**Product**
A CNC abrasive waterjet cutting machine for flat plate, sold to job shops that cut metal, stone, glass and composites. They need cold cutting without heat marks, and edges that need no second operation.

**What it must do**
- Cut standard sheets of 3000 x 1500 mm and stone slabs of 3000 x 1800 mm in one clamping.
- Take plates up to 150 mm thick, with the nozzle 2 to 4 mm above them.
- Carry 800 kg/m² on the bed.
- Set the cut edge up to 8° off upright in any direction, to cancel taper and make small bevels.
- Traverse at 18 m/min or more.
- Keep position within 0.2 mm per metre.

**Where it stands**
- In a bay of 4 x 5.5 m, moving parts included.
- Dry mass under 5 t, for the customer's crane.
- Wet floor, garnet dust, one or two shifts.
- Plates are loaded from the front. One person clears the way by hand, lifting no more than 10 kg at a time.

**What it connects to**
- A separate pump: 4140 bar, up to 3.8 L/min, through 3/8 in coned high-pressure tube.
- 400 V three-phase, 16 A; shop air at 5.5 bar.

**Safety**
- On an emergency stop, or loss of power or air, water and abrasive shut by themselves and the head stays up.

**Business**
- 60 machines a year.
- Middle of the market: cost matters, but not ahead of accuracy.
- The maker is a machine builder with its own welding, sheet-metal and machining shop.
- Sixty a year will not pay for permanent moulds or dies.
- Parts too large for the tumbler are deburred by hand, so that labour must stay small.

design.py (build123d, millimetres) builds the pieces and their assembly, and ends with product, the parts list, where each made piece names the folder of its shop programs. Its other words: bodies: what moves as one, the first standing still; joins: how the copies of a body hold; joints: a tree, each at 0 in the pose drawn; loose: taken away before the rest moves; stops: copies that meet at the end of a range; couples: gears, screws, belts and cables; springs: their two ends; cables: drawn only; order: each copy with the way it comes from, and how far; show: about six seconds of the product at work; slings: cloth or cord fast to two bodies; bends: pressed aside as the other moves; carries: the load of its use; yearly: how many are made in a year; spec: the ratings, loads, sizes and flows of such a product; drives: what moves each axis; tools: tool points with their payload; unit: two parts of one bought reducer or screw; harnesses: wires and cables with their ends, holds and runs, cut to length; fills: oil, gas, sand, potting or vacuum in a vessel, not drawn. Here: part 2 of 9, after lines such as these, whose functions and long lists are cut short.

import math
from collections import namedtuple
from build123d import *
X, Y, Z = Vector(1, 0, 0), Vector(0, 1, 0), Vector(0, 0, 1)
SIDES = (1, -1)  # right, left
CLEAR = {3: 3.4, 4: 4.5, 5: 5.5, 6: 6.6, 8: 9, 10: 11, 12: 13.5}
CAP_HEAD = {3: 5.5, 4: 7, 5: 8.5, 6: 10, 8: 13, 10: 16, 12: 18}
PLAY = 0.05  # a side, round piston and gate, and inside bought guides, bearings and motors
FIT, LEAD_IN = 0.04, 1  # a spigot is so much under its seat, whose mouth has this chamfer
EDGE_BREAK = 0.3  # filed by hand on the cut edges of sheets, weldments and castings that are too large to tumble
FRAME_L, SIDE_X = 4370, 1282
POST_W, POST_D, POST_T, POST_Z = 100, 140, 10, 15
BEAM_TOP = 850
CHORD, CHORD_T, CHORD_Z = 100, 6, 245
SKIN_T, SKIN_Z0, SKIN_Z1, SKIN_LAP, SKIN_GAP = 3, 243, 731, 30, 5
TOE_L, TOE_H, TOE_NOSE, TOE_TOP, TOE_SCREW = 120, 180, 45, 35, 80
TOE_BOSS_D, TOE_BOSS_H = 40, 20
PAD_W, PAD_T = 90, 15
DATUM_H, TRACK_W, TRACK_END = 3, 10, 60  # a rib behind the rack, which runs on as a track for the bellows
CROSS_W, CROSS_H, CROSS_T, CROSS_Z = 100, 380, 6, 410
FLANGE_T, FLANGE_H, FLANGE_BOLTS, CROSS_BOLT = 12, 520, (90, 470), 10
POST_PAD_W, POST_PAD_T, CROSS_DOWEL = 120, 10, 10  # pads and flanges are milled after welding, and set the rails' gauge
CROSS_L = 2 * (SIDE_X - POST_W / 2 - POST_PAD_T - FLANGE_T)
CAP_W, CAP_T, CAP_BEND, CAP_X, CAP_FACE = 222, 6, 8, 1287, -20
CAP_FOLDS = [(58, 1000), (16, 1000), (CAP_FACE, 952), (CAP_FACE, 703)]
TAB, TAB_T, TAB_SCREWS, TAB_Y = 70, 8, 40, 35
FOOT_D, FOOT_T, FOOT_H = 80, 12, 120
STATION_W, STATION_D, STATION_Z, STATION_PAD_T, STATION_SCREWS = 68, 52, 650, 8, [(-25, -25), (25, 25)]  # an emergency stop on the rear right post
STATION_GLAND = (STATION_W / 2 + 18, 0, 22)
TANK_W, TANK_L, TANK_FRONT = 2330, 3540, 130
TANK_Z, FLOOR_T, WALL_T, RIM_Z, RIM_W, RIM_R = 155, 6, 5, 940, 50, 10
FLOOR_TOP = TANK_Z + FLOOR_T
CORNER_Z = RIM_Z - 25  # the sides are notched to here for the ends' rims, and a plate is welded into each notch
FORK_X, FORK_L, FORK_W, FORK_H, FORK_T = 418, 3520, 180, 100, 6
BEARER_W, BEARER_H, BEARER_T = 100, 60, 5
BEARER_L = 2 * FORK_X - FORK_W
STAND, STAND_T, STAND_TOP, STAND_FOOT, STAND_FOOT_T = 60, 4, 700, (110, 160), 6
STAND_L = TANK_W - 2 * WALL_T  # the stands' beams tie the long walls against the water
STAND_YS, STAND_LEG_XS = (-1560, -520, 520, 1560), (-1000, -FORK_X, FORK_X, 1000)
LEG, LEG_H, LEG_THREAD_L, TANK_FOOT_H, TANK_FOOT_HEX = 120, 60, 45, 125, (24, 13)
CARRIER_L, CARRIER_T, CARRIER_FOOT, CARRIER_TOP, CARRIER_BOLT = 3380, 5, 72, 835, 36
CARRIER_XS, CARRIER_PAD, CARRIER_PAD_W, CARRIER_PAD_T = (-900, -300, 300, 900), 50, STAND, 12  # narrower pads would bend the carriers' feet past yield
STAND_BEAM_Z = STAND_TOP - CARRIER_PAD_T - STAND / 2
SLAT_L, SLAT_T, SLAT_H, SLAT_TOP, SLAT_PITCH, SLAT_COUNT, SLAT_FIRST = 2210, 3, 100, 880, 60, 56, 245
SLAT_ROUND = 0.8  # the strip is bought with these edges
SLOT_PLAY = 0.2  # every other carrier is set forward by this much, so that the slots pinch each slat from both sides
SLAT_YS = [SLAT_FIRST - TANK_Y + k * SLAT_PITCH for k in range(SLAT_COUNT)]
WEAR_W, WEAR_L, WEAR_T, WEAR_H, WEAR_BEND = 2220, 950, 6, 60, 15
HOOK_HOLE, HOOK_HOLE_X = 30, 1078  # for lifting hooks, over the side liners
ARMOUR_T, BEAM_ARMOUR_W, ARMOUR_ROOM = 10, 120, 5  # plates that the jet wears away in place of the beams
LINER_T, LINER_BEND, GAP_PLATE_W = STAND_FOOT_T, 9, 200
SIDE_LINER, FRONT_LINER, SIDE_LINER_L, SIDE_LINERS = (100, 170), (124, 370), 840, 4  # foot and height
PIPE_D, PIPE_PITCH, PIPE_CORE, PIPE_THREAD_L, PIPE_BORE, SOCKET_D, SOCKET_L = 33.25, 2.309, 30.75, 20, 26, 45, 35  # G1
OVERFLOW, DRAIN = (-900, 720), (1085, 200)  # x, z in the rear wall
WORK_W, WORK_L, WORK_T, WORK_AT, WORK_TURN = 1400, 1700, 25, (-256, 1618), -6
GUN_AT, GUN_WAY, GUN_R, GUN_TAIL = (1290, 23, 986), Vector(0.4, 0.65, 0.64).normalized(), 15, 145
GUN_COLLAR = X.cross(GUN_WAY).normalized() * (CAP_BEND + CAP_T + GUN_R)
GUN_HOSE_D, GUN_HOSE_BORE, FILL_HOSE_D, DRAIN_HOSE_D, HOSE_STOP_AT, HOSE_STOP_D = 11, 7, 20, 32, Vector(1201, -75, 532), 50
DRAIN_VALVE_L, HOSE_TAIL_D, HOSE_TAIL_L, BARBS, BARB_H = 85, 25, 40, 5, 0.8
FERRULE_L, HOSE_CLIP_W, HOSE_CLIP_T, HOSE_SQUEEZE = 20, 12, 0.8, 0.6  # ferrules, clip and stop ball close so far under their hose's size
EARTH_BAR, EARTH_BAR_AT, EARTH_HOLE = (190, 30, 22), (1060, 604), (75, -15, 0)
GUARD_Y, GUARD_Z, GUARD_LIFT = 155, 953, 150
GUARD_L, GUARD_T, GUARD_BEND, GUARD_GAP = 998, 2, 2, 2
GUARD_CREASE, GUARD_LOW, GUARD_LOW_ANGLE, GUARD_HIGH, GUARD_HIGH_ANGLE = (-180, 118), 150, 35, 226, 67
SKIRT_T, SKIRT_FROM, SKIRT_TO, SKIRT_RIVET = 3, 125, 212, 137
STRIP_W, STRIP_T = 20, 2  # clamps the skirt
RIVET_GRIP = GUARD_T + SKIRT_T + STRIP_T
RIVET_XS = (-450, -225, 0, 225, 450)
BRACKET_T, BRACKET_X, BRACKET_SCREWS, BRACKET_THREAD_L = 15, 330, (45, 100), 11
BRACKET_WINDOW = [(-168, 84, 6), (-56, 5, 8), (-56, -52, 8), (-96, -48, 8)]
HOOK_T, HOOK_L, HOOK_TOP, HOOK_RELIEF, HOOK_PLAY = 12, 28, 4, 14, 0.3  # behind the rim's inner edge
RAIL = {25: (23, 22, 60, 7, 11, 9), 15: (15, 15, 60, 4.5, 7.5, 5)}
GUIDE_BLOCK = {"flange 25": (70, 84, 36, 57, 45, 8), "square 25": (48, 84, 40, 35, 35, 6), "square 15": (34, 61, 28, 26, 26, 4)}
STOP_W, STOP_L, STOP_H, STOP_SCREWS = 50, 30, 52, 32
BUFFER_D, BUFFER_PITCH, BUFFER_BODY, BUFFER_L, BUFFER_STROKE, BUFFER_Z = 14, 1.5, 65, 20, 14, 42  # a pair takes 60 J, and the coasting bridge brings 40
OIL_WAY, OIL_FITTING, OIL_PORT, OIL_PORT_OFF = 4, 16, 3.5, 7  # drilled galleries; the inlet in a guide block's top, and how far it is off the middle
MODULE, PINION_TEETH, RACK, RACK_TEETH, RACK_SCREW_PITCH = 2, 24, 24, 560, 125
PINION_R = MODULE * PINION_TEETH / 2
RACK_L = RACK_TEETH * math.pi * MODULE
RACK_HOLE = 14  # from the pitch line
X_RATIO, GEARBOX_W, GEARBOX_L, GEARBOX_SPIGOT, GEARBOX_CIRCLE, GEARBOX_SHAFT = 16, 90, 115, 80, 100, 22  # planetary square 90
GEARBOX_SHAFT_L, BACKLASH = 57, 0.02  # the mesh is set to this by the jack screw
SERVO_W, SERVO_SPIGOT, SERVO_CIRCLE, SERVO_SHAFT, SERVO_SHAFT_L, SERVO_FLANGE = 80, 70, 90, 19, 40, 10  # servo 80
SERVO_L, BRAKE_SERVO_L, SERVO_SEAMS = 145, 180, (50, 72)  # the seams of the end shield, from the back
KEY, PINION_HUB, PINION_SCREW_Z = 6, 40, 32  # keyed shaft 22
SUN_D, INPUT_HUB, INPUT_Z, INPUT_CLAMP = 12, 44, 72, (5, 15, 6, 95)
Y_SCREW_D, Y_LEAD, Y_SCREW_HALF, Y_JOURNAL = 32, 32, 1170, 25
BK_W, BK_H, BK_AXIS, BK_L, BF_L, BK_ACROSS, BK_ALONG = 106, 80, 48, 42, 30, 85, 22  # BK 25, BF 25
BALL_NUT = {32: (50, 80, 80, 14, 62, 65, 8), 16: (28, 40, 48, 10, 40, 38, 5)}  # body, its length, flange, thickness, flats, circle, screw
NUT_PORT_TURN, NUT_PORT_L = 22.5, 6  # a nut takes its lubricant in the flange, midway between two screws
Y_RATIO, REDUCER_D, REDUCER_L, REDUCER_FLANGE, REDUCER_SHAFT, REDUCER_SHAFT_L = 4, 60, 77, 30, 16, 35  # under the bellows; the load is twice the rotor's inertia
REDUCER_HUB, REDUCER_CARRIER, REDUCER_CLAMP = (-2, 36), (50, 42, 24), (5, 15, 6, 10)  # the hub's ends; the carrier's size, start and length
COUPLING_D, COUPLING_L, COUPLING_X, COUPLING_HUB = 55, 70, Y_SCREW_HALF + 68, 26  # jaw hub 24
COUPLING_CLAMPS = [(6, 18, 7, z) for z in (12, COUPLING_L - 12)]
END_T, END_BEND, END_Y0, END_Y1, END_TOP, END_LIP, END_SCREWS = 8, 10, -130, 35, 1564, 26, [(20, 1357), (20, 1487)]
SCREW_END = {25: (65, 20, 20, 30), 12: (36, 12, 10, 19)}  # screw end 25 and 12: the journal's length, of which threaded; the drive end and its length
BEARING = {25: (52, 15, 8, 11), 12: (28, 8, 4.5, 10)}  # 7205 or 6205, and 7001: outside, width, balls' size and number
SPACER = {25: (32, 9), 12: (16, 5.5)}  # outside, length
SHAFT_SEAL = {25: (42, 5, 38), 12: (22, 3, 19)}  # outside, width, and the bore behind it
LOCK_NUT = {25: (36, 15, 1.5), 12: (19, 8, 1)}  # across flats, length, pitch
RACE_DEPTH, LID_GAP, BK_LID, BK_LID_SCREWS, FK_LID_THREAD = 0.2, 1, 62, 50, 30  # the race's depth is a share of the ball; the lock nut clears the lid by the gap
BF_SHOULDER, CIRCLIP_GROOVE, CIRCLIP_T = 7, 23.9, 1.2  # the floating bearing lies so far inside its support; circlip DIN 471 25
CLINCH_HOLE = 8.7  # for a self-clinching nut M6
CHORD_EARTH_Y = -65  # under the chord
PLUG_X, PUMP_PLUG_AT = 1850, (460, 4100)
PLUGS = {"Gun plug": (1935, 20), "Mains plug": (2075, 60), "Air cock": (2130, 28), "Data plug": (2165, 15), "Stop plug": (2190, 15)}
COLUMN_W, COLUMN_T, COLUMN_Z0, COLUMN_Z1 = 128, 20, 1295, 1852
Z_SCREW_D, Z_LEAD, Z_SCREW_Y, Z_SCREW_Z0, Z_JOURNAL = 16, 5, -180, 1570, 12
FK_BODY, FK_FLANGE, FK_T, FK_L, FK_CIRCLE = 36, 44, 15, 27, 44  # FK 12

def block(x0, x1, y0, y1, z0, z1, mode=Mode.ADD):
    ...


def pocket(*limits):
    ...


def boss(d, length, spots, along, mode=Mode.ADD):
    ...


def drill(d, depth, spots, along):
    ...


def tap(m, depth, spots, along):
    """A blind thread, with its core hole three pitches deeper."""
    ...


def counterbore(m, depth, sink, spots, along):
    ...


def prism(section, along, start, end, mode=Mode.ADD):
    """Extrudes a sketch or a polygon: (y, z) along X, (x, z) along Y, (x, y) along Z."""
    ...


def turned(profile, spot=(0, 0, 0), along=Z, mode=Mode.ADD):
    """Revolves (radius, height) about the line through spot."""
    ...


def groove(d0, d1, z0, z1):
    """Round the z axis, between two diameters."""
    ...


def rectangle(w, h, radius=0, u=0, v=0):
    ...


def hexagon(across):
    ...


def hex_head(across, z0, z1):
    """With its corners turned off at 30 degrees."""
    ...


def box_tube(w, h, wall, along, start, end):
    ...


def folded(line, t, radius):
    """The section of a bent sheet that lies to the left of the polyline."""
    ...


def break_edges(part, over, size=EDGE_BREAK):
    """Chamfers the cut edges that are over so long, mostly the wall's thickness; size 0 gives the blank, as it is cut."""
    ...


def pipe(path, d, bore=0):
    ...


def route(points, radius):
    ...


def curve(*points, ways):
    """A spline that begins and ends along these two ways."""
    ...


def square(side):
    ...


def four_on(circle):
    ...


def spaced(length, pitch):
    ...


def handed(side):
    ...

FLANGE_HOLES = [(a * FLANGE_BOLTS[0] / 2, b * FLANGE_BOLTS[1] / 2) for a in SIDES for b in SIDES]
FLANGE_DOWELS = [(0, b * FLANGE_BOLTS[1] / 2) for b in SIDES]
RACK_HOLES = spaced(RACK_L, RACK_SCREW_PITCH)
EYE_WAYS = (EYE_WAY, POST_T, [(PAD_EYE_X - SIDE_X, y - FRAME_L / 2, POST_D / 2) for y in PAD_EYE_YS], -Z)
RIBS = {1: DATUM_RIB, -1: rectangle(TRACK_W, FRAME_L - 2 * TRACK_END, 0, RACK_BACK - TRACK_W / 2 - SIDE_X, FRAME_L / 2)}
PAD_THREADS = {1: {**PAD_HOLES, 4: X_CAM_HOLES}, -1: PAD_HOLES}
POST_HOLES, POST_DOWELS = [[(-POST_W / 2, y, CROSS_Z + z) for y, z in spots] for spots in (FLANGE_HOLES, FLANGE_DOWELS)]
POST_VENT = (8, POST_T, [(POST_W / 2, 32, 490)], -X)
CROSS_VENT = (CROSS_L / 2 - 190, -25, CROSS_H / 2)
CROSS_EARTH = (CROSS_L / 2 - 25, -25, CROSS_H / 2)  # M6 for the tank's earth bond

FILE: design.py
def make_post():
    with BuildPart() as part:
        box_tube(POST_W, POST_D, POST_T, Z, POST_Z, BEAM_TOP)
        drill(CROSS_BOLT, POST_T, POST_HOLES, X)
        drill(CROSS_DOWEL, POST_T, POST_DOWELS, X)
        drill(*POST_VENT)
    return part.part


def make_post_pad():
    """Faced, tapped and reamed with the post, in the set-up in which the rail's seat is milled."""
    with BuildPart() as part:
        prism(rectangle(POST_PAD_W, FLANGE_H, 10), X, 0, POST_PAD_T)
        for d, spots in ((CROSS_BOLT, FLANGE_HOLES), (CROSS_DOWEL, FLANGE_DOWELS)):
            drill(d, POST_PAD_T, [(0, y, z) for y, z in spots], X)
    return part.part


def make_toe():
    with BuildPart() as part:
        box_tube(POST_W, TOE_H, POST_T, Y, -TOE_L, 0)
        prism([(-TOE_L, TOE_NOSE - TOE_H / 2), (-TOE_TOP, TOE_H / 2), (-TOE_L, TOE_H / 2)], X, -POST_W, POST_W, Mode.SUBTRACT)
        break_edges(part, POST_T)
        drill(20, POST_T, [(0, -TOE_SCREW, -TOE_H / 2)], Z)
    return part.part


def make_toe_boss():
    """Tapped with the toe, after welding."""
    return ring(TOE_BOSS_D, 20, TOE_BOSS_H)


def make_side_beam():
    with BuildPart() as part:
        box_tube(POST_W, POST_D, POST_T, Y, POST_D - FRAME_L / 2, FRAME_L / 2 - POST_D)
        drill(8, POST_T, [(0, 0, -POST_D / 2)], Z)  # vent
        drill(*EYE_WAYS)
    return part.part


def make_side_chord():
    with BuildPart() as part:
        box_tube(CHORD, CHORD, CHORD_T, Y, POST_D - FRAME_L / 2, FRAME_L / 2 - POST_D)
        drill(8, CHORD_T, [(0, 0, -CHORD / 2)], Z)  # vent
        drill(6, CHORD_T, [(0, CHORD_EARTH_Y, -CHORD / 2)], Z)
    return part.part


def make_upright():
    with BuildPart() as part:
        box_tube(CHORD, CHORD, CHORD_T, Z, CHORD_Z + CHORD, BEAM_TOP - POST_D)
    return part.part


def side_skin(half, edge):
    with BuildPart() as part:
        block(-SKIN_T / 2, SKIN_T / 2, -half, half, SKIN_Z0, SKIN_Z1)
        break_edges(part, SKIN_T, edge)
    return part.part


def make_outer_skin(edge=EDGE_BREAK):
    return side_skin(FRAME_L / 2 - POST_D + SKIN_LAP, edge)


def make_inner_skin(edge=EDGE_BREAK):
    return side_skin(FRAME_L / 2 - POST_D - SKIN_GAP, edge)


def rail_pad(side):
    """Milled and tapped after welding; it takes the foot of a rail 25. The racks and the right rail lie against the ribs; the left rail is free in its holes, and is set parallel by a dial gauge."""
    with BuildPart() as part:
        block(-PAD_W / 2, PAD_W / 2, 0, FRAME_L, 0, PAD_T)
        prism(RIBS[side], Z, PAD_T, PAD_T + DATUM_H)
        for m, spots in PAD_THREADS[side].items():
            drill(m, PAD_T, [(x - SIDE_X, y, 0) for x, y in spots], Z)
        handed(side)
    return part.part


def make_right_rail_pad():
    return rail_pad(1)


def make_left_rail_pad():
    return rail_pad(-1)


def make_cross_member():
    with BuildPart() as part:
        box_tube(CROSS_W, CROSS_H, CROSS_T, X, -CROSS_L / 2, CROSS_L / 2)
        drill(14, CROSS_T, [CROSS_VENT], -Z)
        drill(6, CROSS_T, [CROSS_EARTH], -Z)
    return part.part


def make_cross_flange(edge=EDGE_BREAK):
    """Both flanges of a cross member are faced and reamed in one set-up, after welding."""
    with BuildPart() as part:
        prism(rectangle(POST_D, FLANGE_H, 15), X, 0, FLANGE_T)
        break_edges(part, FLANGE_T, edge)
        drill(CLEAR[CROSS_BOLT], FLANGE_T, [(0, y, z) for y, z in FLANGE_HOLES], X)
        drill(CROSS_DOWEL, FLANGE_T, [(0, y, z) for y, z in FLANGE_DOWELS], X)
    return part.part


def make_end_cap():
    (lip, top), low = CAP_FOLDS[0], CAP_FOLDS[-1][1]
    with BuildPart() as part:
        prism(folded(CAP_FOLDS, CAP_T, CAP_BEND), X, -CAP_W / 2, CAP_W / 2)
        prism([(-CAP_W / 2, low, 25), (CAP_W / 2, low, 25), (CAP_W / 2, top), (-CAP_W / 2, top)], Y, CAP_FACE, lip, Mode.INTERSECT)
    return part.part


def make_cap_tab():
    with BuildPart() as part:
        block(-TAB / 2, TAB / 2, CAP_FACE + CAP_T, CAP_FACE + CAP_T + TAB, 0, TAB_T)
        drill(CLEAR[8], TAB_T, [(a * TAB_SCREWS / 2, TAB_Y, 0) for a in SIDES], Z)
    return part.part


def make_station_pad():
    with BuildPart() as part:
        prism(rectangle(STATION_W, STATION_W, 5), Z, -STATION_PAD_T, 0)
        drill(4, STATION_PAD_T, [(u, v, 0) for u, v in STATION_SCREWS], -Z)
    return part.part


def make_stop_station():
    """The case, with wells for its two screws and a gland; its inside is left out"""
    with BuildPart() as part:
        prism(rectangle(STATION_W, STATION_W, 6), Z, 0, STATION_D)
        boss(18, STATION_GLAND[0], [STATION_GLAND], -X)
        counterbore(4, STATION_D, STATION_D - 5, [(u, v, STATION_D) for u, v in STATION_SCREWS], -Z)
        drill(22, STATION_D - 5, [(0, 0, STATION_D)], -Z)
    return part.part


def foot_stud(top):
    turned([(0, 0), (FOOT_D / 2, 0), (FOOT_D / 2, FOOT_T - 4), (16, FOOT_T), (10, FOOT_T), (10, top), (0, top)])


def make_levelling_foot():
    """Turned from above."""
    with BuildPart() as part:
        foot_stud(FOOT_H - 14)
        prism(hexagon(13), Z, FOOT_H - 14, FOOT_H)
    return part.part


def make_tank_foot():
    """Turned by the hexagon over its pad."""
    with BuildPart() as part:
        foot_stud(TANK_FOOT_H)
        prism(hexagon(TANK_FOOT_HEX[0]), Z, FOOT_T, FOOT_T + TANK_FOOT_HEX[1])
    return part.part


# ======== Catcher tank ========

WALL_FOLDS = [(RIM_W, RIM_Z), (0, RIM_Z), (0, FLOOR_TOP)]
WALL_SECTION = folded(WALL_FOLDS, WALL_T, RIM_R)
CARRIER_FOLDS = [(0, CARRIER_TOP), (0, STAND_TOP), (CARRIER_FOOT, STAND_TOP)]
WEAR_FOLDS = [(WEAR_L / 2, 0), (WEAR_L / 2, WEAR_H), (-WEAR_L / 2, WEAR_H), (-WEAR_L / 2, 0)]
SIDE_LINER_FOLDS, FRONT_LINER_FOLDS = [[(0, high), (0, 0), (foot, 0)] for foot, high in (SIDE_LINER, FRONT_LINER)]


def make_tank_floor(edge=EDGE_BREAK):
    with BuildPart() as part:
        prism(rectangle(TANK_W, TANK_L), Z, 0, FLOOR_T)
        break_edges(part, FLOOR_T, edge)
    return part.part


def tank_end(ports, edge):
    with BuildPart() as part:
        prism(WALL_SECTION, X, -TANK_W / 2, TANK_W / 2)
        break_edges(part, WALL_T, edge)
        if ports:
            drill(PIPE_BORE, WALL_T, [(-x, 0, z) for x, z in ports], Y)
    return part.part


def make_tank_front(edge=EDGE_BREAK):
    return tank_end([], edge)


def make_tank_back(edge=EDGE_BREAK):
    return tank_end([OVERFLOW, DRAIN], edge)


def make_tank_side(edge=EDGE_BREAK):
    with BuildPart() as part:
        prism(WALL_SECTION, Y, WALL_T - TANK_L / 2, TANK_L / 2 - WALL_T)
        for end in SIDES:
            pocket(0, RIM_W, end * (TANK_L / 2 - RIM_W), end * TANK_L / 2, CORNER_Z, RIM_Z)
        break_edges(part, WALL_T, edge)
    return part.part


def make_tank_corner():
    """Closes the side wall up to the underside of the end's rim; its seams are ground flush."""
    with BuildPart() as part:
        prism([(WALL_T, CORNER_Z), (RIM_W, CORNER_Z), (RIM_W, RIM_Z - WALL_T), (WALL_T, RIM_Z - WALL_T, RIM_R)], X, -WALL_T / 2, WALL_T / 2)
    return part.part


def make_fork_tube():
    with BuildPart() as part:
        box_tube(FORK_W, FORK_H, FORK_T, Y, -FORK_L / 2, FORK_L / 2)
        break_edges(part, FORK_T)
    return part.part


def make_floor_bearer():
    with BuildPart() as part:
        box_tube(BEARER_W, BEARER_H, BEARER_T, X, -BEARER_L / 2, BEARER_L / 2)
        break_edges(part, BEARER_T)
    return part.part


def make_tank_leg():
    with BuildPart() as part:
        prism(rectangle(LEG, LEG), Z, 0, LEG_H)
        tap(20, LEG_THREAD_L, [(0, 0, 0)], Z)
    return part.part


def make_tank_socket():
    """A G1 port."""
    with BuildPart() as part:
        turned([(0, 0), (SOCKET_D / 2, 0), (SOCKET_D / 2, SOCKET_L - 1), (SOCKET_D / 2 - 1, SOCKET_L), (0, SOCKET_L)])
        drill(PIPE_D, PIPE_THREAD_L, [(0, 0, SOCKET_L)], -Z)
        drill(PIPE_CORE, PIPE_THREAD_L + 5, [(0, 0, SOCKET_L)], -Z)
        drill(PIPE_BORE, SOCKET_L, [(0, 0, 0)], Z)
    return part.part


def make_overflow():
    """A union and a swinging standpipe, whose height sets the water level; the bore is drawn as far as the first elbow"""
    with BuildPart() as part:
        pipe(route([(0, -18, 0), (0, 105, 0), (95, 105, 150), (95, 105, 200), (-5, 105, 200), (-5, 180, 200)], 20), PIPE_D, 0)
        prism(hexagon(50), Y, 15, 45)
        for spot in ((4, 100, 4), (95, 105, 150), (90, 105, 194), (0, 110, 200)):
            with Locations(spot):
                Sphere(24)
        drill(PIPE_BORE, 110, [(0, -18, 0)], Y)
    return part.part


def make_drain_valve():
    """Shut, with a barbed tail for a 25 mm hose."""
    with BuildPart() as part:
        boss(PIPE_D, 18, [(0, -18, 0)], Y)
        prism(hexagon(41), Y, 0, DRAIN_VALVE_L)
        barbs = [(HOSE_TAIL_D / 2 + out, (k + run) * HOSE_TAIL_L / BARBS) for k in range(BARBS) for out, run in ((BARB_H, 0), (0, 1))]
        turned([(0, 0), *barbs, (0, HOSE_TAIL_L)], (0, DRAIN_VALVE_L, 0), Y)
        boss(56, 40, [(0, 22, 0)], Y)
        boss(14, 48, [(0, 42, 0)], Z)
        block(-12, 120, 32, 52, 46, 50)
        drill(PIPE_BORE, 45, [(0, -18, 0)], Y)
        drill(HOSE_TAIL_D - 4, HOSE_TAIL_L + 28, [(0, DRAIN_VALVE_L + HOSE_TAIL_L, 0)], -Y)
    return part.part


def make_earth_bar():
    length, deep, high = EARTH_BAR
    with BuildPart() as part:
        block(-length / 2, length / 2, -deep, 0, 0, high)
        drill(6, high, [EARTH_HOLE], Z)
    return part.part


def make_stand_foot():
    with BuildPart() as part:
        prism(rectangle(*STAND_FOOT, 8), Z, 0, STAND_FOOT_T)
    return part.part


def make_stand_leg():
    with BuildPart() as part:
        box_tube(STAND, STAND, STAND_T, Z, FLOOR_TOP + STAND_FOOT_T, STAND_BEAM_Z - STAND / 2)
    return part.part


def make_stand_beam():
    with BuildPart() as part:
        box_tube(STAND, STAND, STAND_T, X, -STAND_L / 2, STAND_L / 2)
    return part.part


def make_carrier_pad():
    with BuildPart() as part:
        prism(rectangle(CARRIER_PAD, CARRIER_PAD_W), Z, -CARRIER_PAD_T, 0)
        drill(10, CARRIER_PAD_T, [(0, 0, 0)], -Z)
    return part.part


def make_slat_carrier():
    with BuildPart() as part:
        prism(folded(CARRIER_FOLDS, CARRIER_T, CARRIER_T), Y, -CARRIER_L / 2, CARRIER_L / 2)
        with Locations(*[(0, y + SLOT_PLAY / 2, SLAT_TOP - SLAT_H / 2) for y in SLAT_YS]):
            Box(4 * CARRIER_T, SLAT_T + SLOT_PLAY, SLAT_H, mode=Mode.SUBTRACT)
        drill(CLEAR[10], CARRIER_T, [(CARRIER_BOLT, y, STAND_TOP) for y in STAND_YS], Z)
    return part.part


def make_slat(edge=EDGE_BREAK):
    """Cut to length from strip with rounded edges; only its ends are filed."""
    with BuildPart() as part:
        prism(rectangle(SLAT_T, SLAT_H, SLAT_ROUND), X, -SLAT_L / 2, SLAT_L / 2)
        break_edges(part, SLAT_T, edge)
    return part.part


def make_wear_plate():
    with BuildPart() as part:
        prism(folded(WEAR_FOLDS, WEAR_T, WEAR_BEND), X, -WEAR_W / 2, WEAR_W / 2)
        drill(HOOK_HOLE, WEAR_T, [(a * HOOK_HOLE_X, 0, WEAR_H) for a in SIDES], -Z)
    return part.part


def make_beam_shield():
    """Lies on a stand's beam, round the carrier pads."""
    with BuildPart() as part:
        prism(rectangle(WEAR_W, BEAM_ARMOUR_W, 8), Z, 0, ARMOUR_T)
        for x in CARRIER_XS:
            prism(rectangle(CARRIER_PAD + 2 * ARMOUR_ROOM, CARRIER_PAD_W + 2 * ARMOUR_ROOM, ARMOUR_ROOM, x + CARRIER_BOLT), Z, 0, ARMOUR_T, Mode.SUBTRACT)
    return part.part


def make_gap_plate():
    """Slid round a stand's legs, it lies on their feet and on the liners; the wear plates stand on it."""
    slot = STAND + 2 * ARMOUR_ROOM
    with BuildPart() as part:
        prism(rectangle(WEAR_W, GAP_PLATE_W, 8), Z, 0, LINER_T)
        for x in STAND_LEG_XS:
            prism(rectangle(slot, GAP_PLATE_W, ARMOUR_ROOM, x, (GAP_PLATE_W - slot) / 2), Z, 0, LINER_T, Mode.SUBTRACT)
    return part.part


def make_side_liner():
    """Lies in the corner of floor and side wall, and reaches under the wear plates' ends."""
    with BuildPart() as part:
        prism(folded(SIDE_LINER_FOLDS, LINER_T, LINER_BEND), Y, -SIDE_LINER_L / 2, SIDE_LINER_L / 2)
    return part.part


def front_liner(side):
    """Lies in the corner of floor and front wall, with its foot under the first gap plate; it is notched over the side liner's foot."""
    wall = TANK_W / 2 - WALL_T - 1
    with BuildPart() as part:
        prism(folded(FRONT_LINER_FOLDS, LINER_T, LINER_BEND), X, 0, wall - LINER_T)
        pocket(wall - SIDE_LINER[0], wall, 0, FRONT_LINER[0], 0, 2 * LINER_T + LINER_BEND)
        handed(side)
    return part.part


def make_right_front_liner():
    return front_liner(1)


def make_left_front_liner():
    return front_liner(-1)


def make_workpiece():
    with BuildPart() as part:
        prism(rectangle(WORK_W, WORK_L), Z, 0, WORK_T)
    return part.part


PUMP_INLET = (62, 0, 160)  # for air


def make_level_pump():
    with BuildPart() as part:
        turned([(0, 0), (72, 0), (72, 45), (66, 55), (66, 85), (55, 100), (55, 175, 12), (24, 182), (22, 225), (0, 225)])
        with Locations((0, 0, 20)), PolarLocations(72, 18):
            Box(16, 9, 28, mode=Mode.SUBTRACT)
        turned([(0, 0), (7, 0), (9, 40), (31, 150, 40), (31, 205, 18), (0, 205)], (-20, 0, 200), -X)  # float
        boss(44, 70, [(-55, 0, 55)], -X)
        boss(16, 15, [PUMP_INLET], -X)
        with Locations((-125, 0, 57)):
            Sphere(38)
        prism([(-20, 222), (-20, 268), (95, 268), (95, 205), (80, 205), (80, 250), (0, 250), (0, 222)], Y, -14, 14)  # handle
    return part.part


# ======== Splash guards ========

GUARD_SLOPE = Vector(0, math.cos(math.radians(GUARD_LOW_ANGLE)), -math.sin(math.radians(GUARD_LOW_ANGLE)))
GUARD_UP = X.cross(GUARD_SLOPE)
GUARD_TOP = (GUARD_CREASE[0] + GUARD_HIGH * math.cos(math.radians(GUARD_HIGH_ANGLE)), GUARD_CREASE[1] + GUARD_HIGH * math.sin(math.radians(GUARD_HIGH_ANGLE)))


def on_guard(x, down, up=0):
    """A point so far down the lower panel from the crease, and so far above its underside."""
    return Vector(x, *GUARD_CREASE) + GUARD_SLOPE * down + GUARD_UP * up


def guard_point(down, up=0):
    return tuple(on_guard(0, down, up))[1:]


GUARD_FOLDS = [GUARD_TOP, GUARD_CREASE, guard_point(GUARD_LOW)]
SKIRT_LINE = [guard_point(SKIRT_FROM, GUARD_T), guard_point(SKIRT_TO, GUARD_T)]
STRIP_LINE = [guard_point(SKIRT_RIVET - s * STRIP_W / 2, GUARD_T + SKIRT_T) for s in SIDES]


def make_splash_guard(edge=EDGE_BREAK):
    with BuildPart() as part:
        prism(folded(GUARD_FOLDS, GUARD_T, GUARD_BEND), X, -GUARD_L / 2, GUARD_L / 2)
        break_edges(part, GUARD_T, edge)
        drill(CLEAR[5], GUARD_T, [on_guard(a * BRACKET_X, down) for a in SIDES for down in BRACKET_SCREWS], GUARD_UP)
        drill(4.1, GUARD_T, [on_guard(x, SKIRT_RIVET) for x in RIVET_XS], GUARD_UP)
    return part.part


def make_guard_skirt():
    with BuildPart() as part:
        prism(folded(SKIRT_LINE, SKIRT_T, 0), X, -GUARD_L / 2, GUARD_L / 2)
        with Locations(*[Plane(on_guard(a * BRACKET_X, SKIRT_TO), X, GUARD_UP) for a in SIDES]):
            Box(BRACKET_T + 5, 60, 20, mode=Mode.SUBTRACT)
        drill(4.1, SKIRT_T, [on_guard(x, SKIRT_RIVET, GUARD_T) for x in RIVET_XS], GUARD_UP)
    return part.part


def make_skirt_strip():
    with BuildPart() as part:
        prism(folded(STRIP_LINE, STRIP_T, 0), X, -GUARD_L / 2, GUARD_L / 2)
        drill(4.1, STRIP_T, [on_guard(x, SKIRT_RIVET, RIVET_GRIP) for x in RIVET_XS], -GUARD_UP)
    return part.part


def make_guard_bracket():
    """Hook and handle in one: it lies on the rim, and the guard's weight presses its heel on the tank's wall."""
    wall, rim, lip = TANK_FRONT - GUARD_Y, RIM_Z - GUARD_Z, TANK_FRONT + RIM_W + HOOK_PLAY - GUARD_Y
    relief = [(y, rim + HOOK_RELIEF / 2, HOOK_RELIEF / 2 - 0.5) for y in (lip - HOOK_RELIEF, lip)]
    hook = [(lip - HOOK_RELIEF, rim), *relief, (lip, rim - HOOK_L, 5), (lip + HOOK_T, rim - HOOK_L, 5), (lip + HOOK_T, HOOK_TOP, 10)]
    with BuildPart() as part:
        prism([guard_point(22), (-188, 58, 12), (-112, -66, 15), (-72, -78, 10), (-56, -98, 6), (wall, -98), (wall, rim, 8), *hook,
               (*guard_point((GUARD_CREASE[1] - HOOK_TOP) / -GUARD_SLOPE.Z), 10)], X, -BRACKET_T / 2, BRACKET_T / 2)
        prism(BRACKET_WINDOW, X, -BRACKET_T, BRACKET_T, Mode.SUBTRACT)
        tap(5, BRACKET_THREAD_L, [on_guard(0, down) for down in BRACKET_SCREWS], -GUARD_UP)
    return part.part

def make_wash_gun():
    """As it lies on an end cap, from the middle of the cap's upper fold: on the handle's collar, the trigger guard and the lance's tip."""
    top = CAP_BEND + CAP_T
    with BuildPart() as part:
        turned([(0, 104), (17, 104, 6), (16, 62), (14, 6), (GUN_R, 6), (GUN_R, -6), (11, -8), (11, -32), (7, -34), (7, -44), (10, -44), (10, -64),
                (6, -66), (6, -74), (9.5, -76), (6.5, -GUN_TAIL), (0, -GUN_TAIL)], GUN_COLLAR, GUN_WAY)
        head = GUN_COLLAR + GUN_WAY * 88
        boss(29, 38, [head], Z)
        pipe(route([head, (32, 32, 40), (30, 31, top + 5), (22, 10, top + 5), GUN_COLLAR + GUN_WAY * 35], 6), 10)
        pipe(route([head, (88, 27, 58), (102, 25, top + 4)], 25), 7)
        with Locations((102, 25, top + 4)):
            Sphere(4)
        drill(GUN_HOSE_D - HOSE_SQUEEZE, FERRULE_L, [GUN_COLLAR - GUN_WAY * GUN_TAIL], GUN_WAY)
    return part.part


def make_gun_hose():
    """From the gun through the stop ball, and along the floor to its plug."""
    above, below = [HOSE_STOP_AT + Z * s * HOSE_STOP_D / 2 for s in SIDES]
    (plug_y, plug_d), r = PLUGS["Gun plug"], GUN_HOSE_D / 2
    tail, ferrule = Vector(GUN_AT) + GUN_COLLAR - GUN_WAY * GUN_TAIL, Vector(PLUG_X, plug_y, plug_d / 2)
    lying, landing = [(1490, 540, r), (1570, 750, r), (1675, 1300, r), (1655, 1740, r), (1760, plug_y, r)], (1, 3, 0)
    with BuildLine() as line:
        Line(tail + GUN_WAY * FERRULE_L, tail)
        curve(tail, (1212, -100, 810), (1200, -82, 645), above, ways=(-GUN_WAY, -Z))
        Line(above, below)
        curve(below, (1220, -85, 400), (1262, -105, 285), (1335, -120, 220), (1400, -100, 185), (1440, -30, 150), (1445, 140, 90), lying[0], ways=(-Z, landing))
        curve(*lying, ways=(landing, X))
        curve(lying[-1], ferrule, ways=(X, X))
        Line(ferrule, ferrule + X * FERRULE_L)
    with BuildPart() as part:
        pipe(line.wire(), GUN_HOSE_D, GUN_HOSE_BORE)
    return part.part


def make_drain_hose():
    """From the valve in the tank's back, and out under the right side frame."""
    r, root = DRAIN_HOSE_D / 2, Vector(DRAIN[0], TANK_FRONT + TANK_L + SOCKET_L + DRAIN_VALVE_L, DRAIN[1])
    lying = [(995, 3820, r), (1000, 3400, r), (1000, 2900, r), (995, 2250, r), (1040, 2000, r), (1200, 1930, r), (1450, 1985, r), (1750, 2005, r), (1960, 2000, r)]
    with BuildLine() as line:
        Line(root, root + Y * HOSE_TAIL_L)
        curve(root + Y * HOSE_TAIL_L, (1070, 3915, 170), (1010, 3910, 45), lying[0], ways=(Y, -Y))
        curve(*lying, ways=(-Y, X))
    with BuildPart() as part:
        pipe(line.wire(), DRAIN_HOSE_D, HOSE_TAIL_D)
    return part.part


def make_hose_clip():
    """The band, its worm's housing and the worm's head."""
    r = (DRAIN_HOSE_D - HOSE_SQUEEZE) / 2
    with BuildPart() as part:
        boss(2 * (r + HOSE_CLIP_T), HOSE_CLIP_W, [(0, 0, 0)], Z)
        boss(10, 18, [(r + 5, -9, HOSE_CLIP_W / 2)], Y)
        prism([(r + 5 + u, HOSE_CLIP_W / 2 + v) for u, v in hexagon(7)], Y, 9, 15)
        drill(2 * r, HOSE_CLIP_W, [(0, 0, 0)], Z)
    return part.part


def make_hose_stop():
    with BuildPart() as part:
        Sphere(HOSE_STOP_D / 2)
        boss(HOSE_STOP_D + 3, 8, [(0, 0, -4)], Z)
        drill(GUN_HOSE_D - HOSE_SQUEEZE, HOSE_STOP_D, [(0, 0, -HOSE_STOP_D / 2)], Z)
    return part.part


# ======== Bought parts of the axes ========

def cap_screw(m, length):
    with BuildPart() as part:
        turned([(0, -length), (0.4 * m, -length), (m / 2, 0.1 * m - length), (m / 2, 0), (CAP_HEAD[m] / 2, 0), (CAP_HEAD[m] / 2, 0.9 * m), (CAP_HEAD[m] * 0.45, m), (0, m)])
        prism(hexagon({3: 2.5, 4: 3, 5: 4, 6: 5, 8: 6, 10: 8, 12: 10}[m]), Z, 0.45 * m, m, Mode.SUBTRACT)
    return part.part


def set_screw(m, length):
    with BuildPart() as part:
        turned([(0, -length), (0.38 * m, -length), (m / 2, 0.12 * m - length), (m / 2, 0), (0, 0)])
        prism(hexagon(m / 2), Z, -0.39 * length, 0, Mode.SUBTRACT)
    return part.part


def button_screw(length, m=5):
    with BuildPart() as part:
        turned([(0, -length), (0.38 * m, -length), (m / 2, 0.12 * m - length), *[(r * m, z * m) for r, z in ((0.5, 0), (0.95, 0), (0.95, 0.08), (0.86, 0.22), (0.38, 0.55), (0, 0.55))]])
        prism(hexagon(0.6 * m), Z, 0.24 * m, m, Mode.SUBTRACT)
    return part.part


def sunk_screw(length):
    """M4."""
    with BuildPart() as part:
        turned([(0, -length), (1.6, -length), (2, 0.4 - length), (2, -2.48), (4.48, 0), (0, 0)])
        prism(hexagon(2.5), Z, -1.9, 0, Mode.SUBTRACT)
    return part.part


def hex_nut(m, insert=0):
    across, high = {5: (8, 4.7), 6: (10, 5.2), 8: (13, 6.8), 12: (18, 6), 14: (17, 6), 20: (30, 18)}[m]
    with BuildPart() as part:
        prism(hexagon(across), Z, 0, high)
        boss(0.92 * across, high + insert, [(0, 0, 0)], Z)
        drill(m, high + insert, [(0, 0, 0)], Z)
    return part.part


def make_clinch_nut():
    with BuildPart() as part:
        turned([(3, -0.9), (CLINCH_HOLE / 2, -0.9), (CLINCH_HOLE / 2, 0), (5.5, 0), (5.5, 4), (3, 4)])
    return part.part


def ring(d, bore, length):
    with BuildPart() as part:
        boss(d, length, [(0, 0, 0)], Z)
        if bore:
            drill(bore, length, [(0, 0, 0)], Z)
    return part.part


def make_rivet():
    grip = RIVET_GRIP
    with BuildPart() as part:
        turned([(0, 2.4), (2.2, 1.7), (3.5, 0), (2, 0), (2, -grip), (3.5, -grip), (2.2, -grip - 1.7), (0, -grip - 2.4)])
    return part.part


def rail_section(size, play=0):
    w, h = RAIL[size][:2]
    half = [(w / 2 + play, 0), (w / 2 + play, 0.25 * h), (0.33 * w + play, 0.4 * h), (0.33 * w + play, 0.55 * h), (w / 2 + play, 0.72 * h), (w / 2 + play, 0.9 * h), (0.4 * w + play, h + play)]
    return half + [(-u, v) for u, v in half[::-1]]


def guide_rail(size, length):
    """Along y, on its foot."""
    _, h, pitch, hole, sink, depth = RAIL[size]
    with BuildPart() as part:
        prism(rail_section(size), Y, -length / 2, length / 2)
        drill(hole, h, [(0, y, h) for y in spaced(length, pitch)], -Z)
        drill(sink, depth, [(0, y, h) for y in spaced(length, pitch)], -Z)
    return part.part


def block_holes(kind):
    return [(a * GUIDE_BLOCK[kind][3] / 2, b * GUIDE_BLOCK[kind][4] / 2) for a in SIDES for b in SIDES]


def guide_block(kind):
    (w, length, top, _, _, m), size = GUIDE_BLOCK[kind], int(kind[-2:])
    with BuildPart() as part:
        block(-0.95 * size, 0.95 * size, -length / 2, length / 2, 0.22 * size, top - 1)
        block(-w / 2, w / 2, -0.35 * length, 0.35 * length, top - 14 if w > 2.5 * size else 0.22 * size, top)
        prism(rail_section(size, PLAY), Y, -length / 2, length / 2, Mode.SUBTRACT)
        drill(m, 1.6 * m, [(x, y, top) for x, y in block_holes(kind)], -Z)
        drill(OIL_PORT, 5, [(0, OIL_PORT_OFF, top)], -Z)
    return part.part


def make_stop_block():
    """Its buffer points to +y."""
    with BuildPart() as part:
        block(-STOP_W / 2, STOP_W / 2, -STOP_L, 0, 0, STOP_H)
        counterbore(8, STOP_H, STOP_H - 18, [(a * STOP_SCREWS / 2, -STOP_L / 2, STOP_H) for a in SIDES], -Z)
        drill(BUFFER_D, STOP_L, [(0, 0, BUFFER_Z)], -Y)
    return part.part


def make_buffer():
    """A hydraulic shock absorber; its plunger gives only in an overrun, and is drawn as one with the case"""
    with BuildPart() as part:
        turned([(0, -BUFFER_BODY), (BUFFER_D / 2, -BUFFER_BODY), (BUFFER_D / 2, 0), (2, 0), (2, BUFFER_STROKE), (6, BUFFER_STROKE), (6, BUFFER_L, 1), (0, BUFFER_L)])
    return part.part


def make_rack():
    """Along y, pitch line at x = 0, teeth to +x."""
    pitch, lean = math.pi * MODULE, math.tan(math.radians(20)) * MODULE
    tooth = [(-1.25 * MODULE, pitch / 4 - 1.25 * lean), (MODULE, pitch / 4 + lean), (MODULE, 0.75 * pitch - lean), (-1.25 * MODULE, 0.75 * pitch + 1.25 * lean)]
    teeth = [(x, k * pitch + y - RACK_L / 2) for k in range(RACK_TEETH) for x, y in tooth]
    with BuildPart() as part:
        prism([(MODULE - RACK, -RACK_L / 2), (-1.25 * MODULE, -RACK_L / 2), *teeth, (-1.25 * MODULE, RACK_L / 2), (MODULE - RACK, RACK_L / 2)], Z, 0, RACK)
        counterbore(6, RACK, 7, [(-RACK_HOLE, y, RACK) for y in RACK_HOLES], -Z)
    return part.part


def make_pinion():
    """A tooth points to -x; the hub is a keyed hub 22."""
    base = PINION_R * math.cos(math.radians(20))
    involute = lambda r: math.tan(math.acos(min(base / r, 1))) - math.acos(min(base / r, 1))
    half = lambda r: (math.pi * MODULE / 2 - BACKLASH) / (2 * PINION_R) + involute(PINION_R) - involute(r)
    flank = [PINION_R + MODULE * k for k in (-1.25, -0.7, 0, 0.5, 1)]
    turns = [(r, 2 * math.pi * k / PINION_TEETH + way * half(r)) for k in range(PINION_TEETH) for way in (-1, 1) for r in flank[::-way]]
    with BuildPart() as part:
        prism([(r * math.cos(a), r * math.sin(a)) for r, a in turns], Z, 2, RACK)
        boss(PINION_HUB, 16, [(0, 0, RACK)], Z)
        drill(GEARBOX_SHAFT, 50, [(0, 0, 0)], Z)
        pocket(-KEY / 2, KEY / 2, 0, GEARBOX_SHAFT / 2 + 2.8, 0, 50)
        drill(5, PINION_HUB / 2, [(0, 0, PINION_SCREW_Z)], -Y)
    return part.part


def servo_sockets(length):
    """For power and for the encoder."""
    return [(a * 12, SERVO_W / 2 + 16, 38 - length) for a in SIDES]


def servo(length):
    """Servo 80; the shaft points to +z from the flange's seat."""
    with BuildPart() as part:
        prism(rectangle(SERVO_W, SERVO_W, 4), Z, 22 - length, 0)
        for x, y in square(SERVO_W):
            pocket(x - 14.5, x + 14.5, y - 14.5, y + 14.5, -length, -SERVO_FLANGE)
        for z in SERVO_SEAMS:
            for x, y in ((SERVO_W, 0), (-SERVO_W, 0), (0, SERVO_W), (0, -SERVO_W)):
                prism(rectangle(SERVO_W + 1, SERVO_W + 1, 4, x, y), Z, z - length, z - length + 1, Mode.SUBTRACT)
        prism(rectangle(58, 58, 16), Z, -length, 22 - length)  # encoder
        boss(SERVO_SPIGOT - FIT, 3, [(0, 0, 0)], Z)
        boss(20, 16, servo_sockets(length), -Y)
        drill(CLEAR[6], SERVO_FLANGE, [(x, y, 0) for x, y in four_on(SERVO_CIRCLE)], -Z)
        drill(SERVO_SHAFT + 2 * PLAY, 63, [(0, 0, 3)], -Z)
        drill(40 + 2 * PLAY, 40 + 2 * PLAY, [(0, 0, PLAY - 20)], -Z)
    return part.part


def make_servo_shaft():
    with BuildPart() as part:
        turned([(0, -60), (20, -60), (20, -20), (SERVO_SHAFT / 2, -20), (SERVO_SHAFT / 2, SERVO_SHAFT_L), (0, SERVO_SHAFT_L)])
    return part.part


def make_gearbox():
    """Stands on its output flange; the servo 80 input is on top."""
    with BuildPart() as part:
        prism(rectangle(GEARBOX_W, GEARBOX_W, 5), Z, 0, 10)
        boss(GEARBOX_SPIGOT - FIT, GEARBOX_L + 5, [(0, 0, -5)], Z)
        prism(rectangle(SERVO_W + 2, SERVO_W + 2, 4), Z, GEARBOX_L - 35, GEARBOX_L)
        drill(CLEAR[6], 10, [(x, y, 0) for x, y in four_on(GEARBOX_CIRCLE)], Z)
        drill(6, 14, [(x, y, GEARBOX_L) for x, y in four_on(SERVO_CIRCLE)], -Z)
        drill(SERVO_SPIGOT, 3.5, [(0, 0, GEARBOX_L)], -Z)
        drill(GEARBOX_SHAFT + 2 * PLAY, GEARBOX_L + 5, [(0, 0, -5)], Z)
        drill(60 + 2 * PLAY, 30 + 2 * PLAY, [(0, 0, 20 - PLAY)], Z)
        drill(INPUT_HUB + 4, GEARBOX_L, [(0, 0, INPUT_Z - PLAY)], Z)
        drill(10, GEARBOX_W, [(INPUT_CLAMP[1], 0, INPUT_CLAMP[3])], Y)  # for the key to the clamp screw
    return part.part


def make_gearbox_output():
    """The planet carrier with its shaft and key."""
    top, end = INPUT_Z - 1, -GEARBOX_SHAFT_L
    with BuildPart() as part:
        boss(GEARBOX_SHAFT, top - end, [(0, 0, end)], Z)
        boss(60, 30, [(0, 0, 20)], Z)
        block(-KEY / 2, KEY / 2, 0, GEARBOX_SHAFT / 2 + 2.5, end + 3, end + 35)
        drill(SUN_D + 2 * PLAY, top - 24, [(0, 0, top)], -Z)
    return part.part


def slit_clamp(clamp, z0, z1):
    """A slit on the +x side of a hub, and the seat of the screw across it: thread, x, the head's y, z."""
    m, x, y, z = clamp
    pocket(0, 40, -0.75, 0.75, z0, z1)
    drill(m, 40, [(x, 0, z)], -Y)
    counterbore(m, 40, 40 - y, [(x, 40, z)], -Y)


def make_gearbox_input():
    """The sun gear's shaft, with a clamping hub for the motor's."""
    floor, top = GEARBOX_L - SERVO_SHAFT_L - 1, GEARBOX_L - 7
    with BuildPart() as part:
        boss(SUN_D, INPUT_Z - 25, [(0, 0, 25)], Z)
        boss(INPUT_HUB, top - INPUT_Z, [(0, 0, INPUT_Z)], Z)
        drill(SERVO_SHAFT, top - floor, [(0, 0, floor)], Z)
        slit_clamp(INPUT_CLAMP, floor, top)
    return part.part


def make_y_gearbox():
    """Hangs by its input flange from the inside of the bridge end; the shaft points to +z."""
    spigot, (carrier, start, length) = END_T / 2, REDUCER_CARRIER
    with BuildPart() as part:
        prism(rectangle(SERVO_W, SERVO_W, 4), Z, 0, REDUCER_FLANGE)
        boss(SERVO_SPIGOT - FIT, spigot, [(0, 0, 0)], -Z)
        boss(REDUCER_D, REDUCER_L, [(0, 0, 0)], Z)
        drill(6, 14, [(x, y, 0) for x, y in four_on(SERVO_CIRCLE)], Z)
        drill(INPUT_HUB + 4, spigot + REDUCER_HUB[1] + PLAY, [(0, 0, -spigot)], Z)
        drill(SUN_D + 2 * PLAY, start, [(0, 0, 0)], Z)
        drill(carrier + 2 * PLAY, length + 2 * PLAY, [(0, 0, start - PLAY)], Z)
        drill(REDUCER_SHAFT + 2 * PLAY, REDUCER_L, [(0, 0, start)], Z)
        drill(10, SERVO_W, [(REDUCER_CLAMP[1], 0, REDUCER_CLAMP[3])], Y)  # for the key to the clamp screw
    return part.part


def make_y_gearbox_input():
    """The sun gear's shaft, with a clamping hub for the motor's."""
    (mouth, back), (_, start, length), floor = REDUCER_HUB, REDUCER_CARRIER, SERVO_SHAFT_L - END_T + 1
    with BuildPart() as part:
        boss(INPUT_HUB, back - mouth, [(0, 0, mouth)], Z)
        boss(SUN_D, start + length - 4 - back, [(0, 0, back)], Z)
        drill(SERVO_SHAFT, floor - mouth, [(0, 0, mouth)], Z)
        slit_clamp(REDUCER_CLAMP, mouth, floor)
    return part.part


def make_y_gearbox_output():
    """The planet carrier with its shaft."""
    carrier, start, length = REDUCER_CARRIER
    with BuildPart() as part:
        boss(carrier, length, [(0, 0, start)], Z)
        boss(REDUCER_SHAFT, REDUCER_L + REDUCER_SHAFT_L - start, [(0, 0, start)], Z)
        drill(SUN_D + 2 * PLAY, length - 3, [(0, 0, start)], Z)
    return part.part


def screw_end(journal, shoulder):
    length, _, drive, drive_l = SCREW_END[journal]
    return [(r, shoulder + z) for r, z in ((journal / 2, 0), (journal / 2, length), (drive / 2, length), (drive / 2, length + drive_l), (0, length + drive_l))]


def make_y_ball_screw():
    """Along z; screw end 25 toward +z, and a circlip's groove at the other."""
    r, j, h = Y_SCREW_D / 2, Y_JOURNAL / 2, Y_SCREW_HALF
    clip = -h - BF_SHOULDER - BEARING[Y_JOURNAL][1]
    with BuildPart() as part:
        turned([(0, -h - BF_L), (j, -h - BF_L), (j, -h - BF_SHOULDER), (r, -h - BF_SHOULDER), (r, h), *screw_end(Y_JOURNAL, h)])
        groove(CIRCLIP_GROOVE, Y_SCREW_D, clip - CIRCLIP_T - 0.1, clip)
    return part.part


def make_z_ball_screw():
    """From the shoulder at z = 0; screw end 12."""
    r, low = Z_SCREW_D / 2, Z_SCREW_Z0 - COLUMN_Z1 + FK_T
    with BuildPart() as part:
        turned([(0, low), (r, low), (r, 0), *screw_end(Z_JOURNAL, 0)])
    return part.part


def nut_holes(size):
    return [(BALL_NUT[size][5] / 2 * math.cos(math.radians(a)), BALL_NUT[size][5] / 2 * math.sin(math.radians(a))) for a in (-45, 0, 45, 135, 180, 225)]


def nut_port(radius, z=0):
    return X.rotate(Axis.Z, NUT_PORT_TURN) * radius + Z * z


def ball_nut(size):
    """The flange stands on z = 0 with its flats along x, and the body points to -z.
    A drilling leads to the balls: from an inlet with an O-ring in the flange's seat on the 32, from an M6 port in its rim on the 16."""
    body, length, flange, t, flats, circle, m = BALL_NUT[size]
    with BuildPart() as part:
        boss(flange, t, [(0, 0, 0)], Z)
        block(-flange, flange, -flats / 2, flats / 2, 0, t, Mode.INTERSECT)
        boss(body - 2 * PLAY, length, [(0, 0, 0)], -Z)
        drill(size + 2 * PLAY, length + t, [(0, 0, t)], -Z)
        drill(CLEAR[m], t, [(x, y, 0) for x, y in nut_holes(size)], Z)
        drill(OIL_WAY, (circle + OIL_WAY) / 2, [(0, 0, t / 2)], nut_port(1))
        if size == Y_SCREW_D:
            drill(OIL_PORT, t / 2, [nut_port(circle / 2)], Z)
        else:
            drill(6, NUT_PORT_L, [nut_port(flange / 2, t / 2)], -nut_port(1))
    return part.part


def support_holes(length):
    return [(length / 2 + along, a * BK_ACROSS / 2) for a in SIDES for along in ((-BK_ALONG / 2, BK_ALONG / 2) if length == BK_L else (0,))]


def stack(journal):
    """From the screw's shoulder: the first bearing, the second, the outer spacer and the lock nut."""
    width, spacer = BEARING[journal][1], SPACER[journal][1]
    return spacer, spacer + width, spacer + 2 * width, 2 * (spacer + width)


def bearing_seat(journal, length, along):
    """In a fixed support: the inner seal's seat, the shoulder that the outer rings bear on, and their bore."""
    (seal, seal_w, behind), shoulder = SHAFT_SEAL[journal], stack(journal)[0]
    drill(seal, seal_w, [(0, 0, 0)], along)
    drill(behind, shoulder, [(0, 0, 0)], along)
    drill(BEARING[journal][0], length - shoulder, [along * shoulder], along)


def screw_support(length):
    """BK 25 or BF 25, along x from the screw's shoulder; its base looks to +y."""
    with BuildPart() as part:
        block(0, length, BK_AXIS - 70, BK_AXIS, -BK_W / 2, BK_W / 2)
        block(0, length, BK_AXIS - BK_H, BK_AXIS, -32, 32)
        if length == BK_L:
            bearing_seat(Y_JOURNAL, length, X)
            tap(5, 10, [(length, y, z) for y, z in square(BK_LID_SCREWS)], -X)
        else:
            drill(BEARING[Y_JOURNAL][0], length, [(0, 0, 0)], X)
        drill(CLEAR[10], 70, [(x, BK_AXIS - 70, z) for x, z in support_holes(length)], Y)
        drill(17, 11, [(x, BK_AXIS - 70, z) for x, z in support_holes(length)], Y)
    return part.part


def make_z_support():
    """FK 12, from the screw's shoulder; its flange lies under the deck."""
    with BuildPart() as part:
        prism(rectangle(FK_FLANGE, FK_FLANGE, 6), Z, 0, FK_T)
        boss(FK_BODY - 2 * PLAY, FK_L, [(0, 0, 0)], Z)
        bearing_seat(Z_JOURNAL, FK_L, Z)
        drill(FK_LID_THREAD, FK_L - stack(Z_JOURNAL)[2], [(0, 0, FK_L)], -Z)
        counterbore(4, FK_T, 5, [(x, y, 0) for x, y in four_on(FK_CIRCLE)], Z)
    return part.part


def support_lid(journal):
    """Clamps the outer rings and holds the outer seal: the BK 25 has a plate on four screws, the FK 12 a threaded ring."""
    (*_, rings, nut), (seal, seal_w, behind) = stack(journal), SHAFT_SEAL[journal]
    top = nut - LID_GAP
    with BuildPart() as part:
        if journal == Y_JOURNAL:
            boss(BEARING[journal][0] - FIT, top - rings, [(0, 0, rings)], Z)
            prism(rectangle(BK_LID, BK_LID, 5), Z, BK_L, top)
            drill(CLEAR[5], top - BK_L, [(x, y, BK_L) for x, y in square(BK_LID_SCREWS)], Z)
        else:
            boss(FK_LID_THREAD, top - rings, [(0, 0, rings)], Z)
            drill(2, 2, [(s * (FK_LID_THREAD + seal) / 4, 0, top) for s in SIDES], -Z)  # for a pin spanner
        drill(behind, top - rings, [(0, 0, top)], -Z)
        drill(seal, seal_w, [(0, 0, top)], -Z)
    return part.part


def outer_ring(journal):
    """With its balls."""
    outside, width, ball, count = BEARING[journal]
    pitch_r = (outside + journal) / 4
    with BuildPart() as part:
        boss(outside, width, [(0, 0, 0)], Z)
        drill(2 * pitch_r + ball * (1 - 2 * RACE_DEPTH), width, [(0, 0, 0)], Z)
        with Locations((0, 0, width / 2)), PolarLocations(pitch_r, count):
            Sphere(ball / 2, rotation=(0, 0, 180))
    return part.part


def inner_ring(journal):
    outside, width, ball, _ = BEARING[journal]
    pitch_r = (outside + journal) / 4
    with BuildPart() as part:
        boss(2 * pitch_r - ball * (1 - 2 * RACE_DEPTH), width, [(0, 0, 0)], Z)
        drill(journal, width, [(0, 0, 0)], Z)
        with Locations((0, 0, width / 2)):
            Torus(pitch_r, ball / 2 + PLAY, mode=Mode.SUBTRACT)
    return part.part


def bearing_spacer(journal):
    outside, length = SPACER[journal]
    return ring(outside, journal, length)


def shaft_seal(journal):
    """Its back is at z = 0, and its lip runs on the spacer."""
    (outside, width, _), lip = SHAFT_SEAL[journal], SPACER[journal][0] / 2
    r, wall = outside / 2, width / 4
    with BuildPart() as part:
        turned([(r, 0), (r, width), (r - wall, width), (r - wall, wall), (lip + 1.5 * wall, wall), (lip + wall, width - wall), (lip, width - wall), (lip + wall / 2, 0)])
    return part.part


def lock_nut(journal):
    across, length, _ = LOCK_NUT[journal]
    with BuildPart() as part:
        hex_head(across, 0, length)
        drill(journal, length, [(0, 0, 0)], Z)
    return part.part


def make_circlip():
    eyes = [(s * 3.5, 14, 0) for s in SIDES]
    with BuildPart() as part:
        boss(28.5, CIRCLIP_T, [(0, -0.7, 0)], Z)
        boss(4.6, CIRCLIP_T, eyes, Z)
        drill(CIRCLIP_GROOVE, CIRCLIP_T, [(0, 0, 0)], Z)
        drill(2, CIRCLIP_T, eyes, Z)
        pocket(-1.5, 1.5, 0, 20, 0, CIRCLIP_T)
    return part.part


def make_coupling():
    """Two clamping hubs and their spider."""
    with BuildPart() as part:
        boss(COUPLING_D, COUPLING_L, [(0, 0, 0)], Z)
        for z in (COUPLING_HUB, COUPLING_L - COUPLING_HUB - 2):
            turned([(22, z), (30, z), (30, z + 2), (22, z + 2)], mode=Mode.SUBTRACT)
        drill(20, 30, [(0, 0, 0)], Z)
        drill(REDUCER_SHAFT, 40, [(0, 0, COUPLING_L)], -Z)
        slit_clamp(COUPLING_CLAMPS[0], 0, COUPLING_HUB + 2)
        slit_clamp(COUPLING_CLAMPS[1], COUPLING_L - COUPLING_HUB - 2, COUPLING_L)
    return part.part
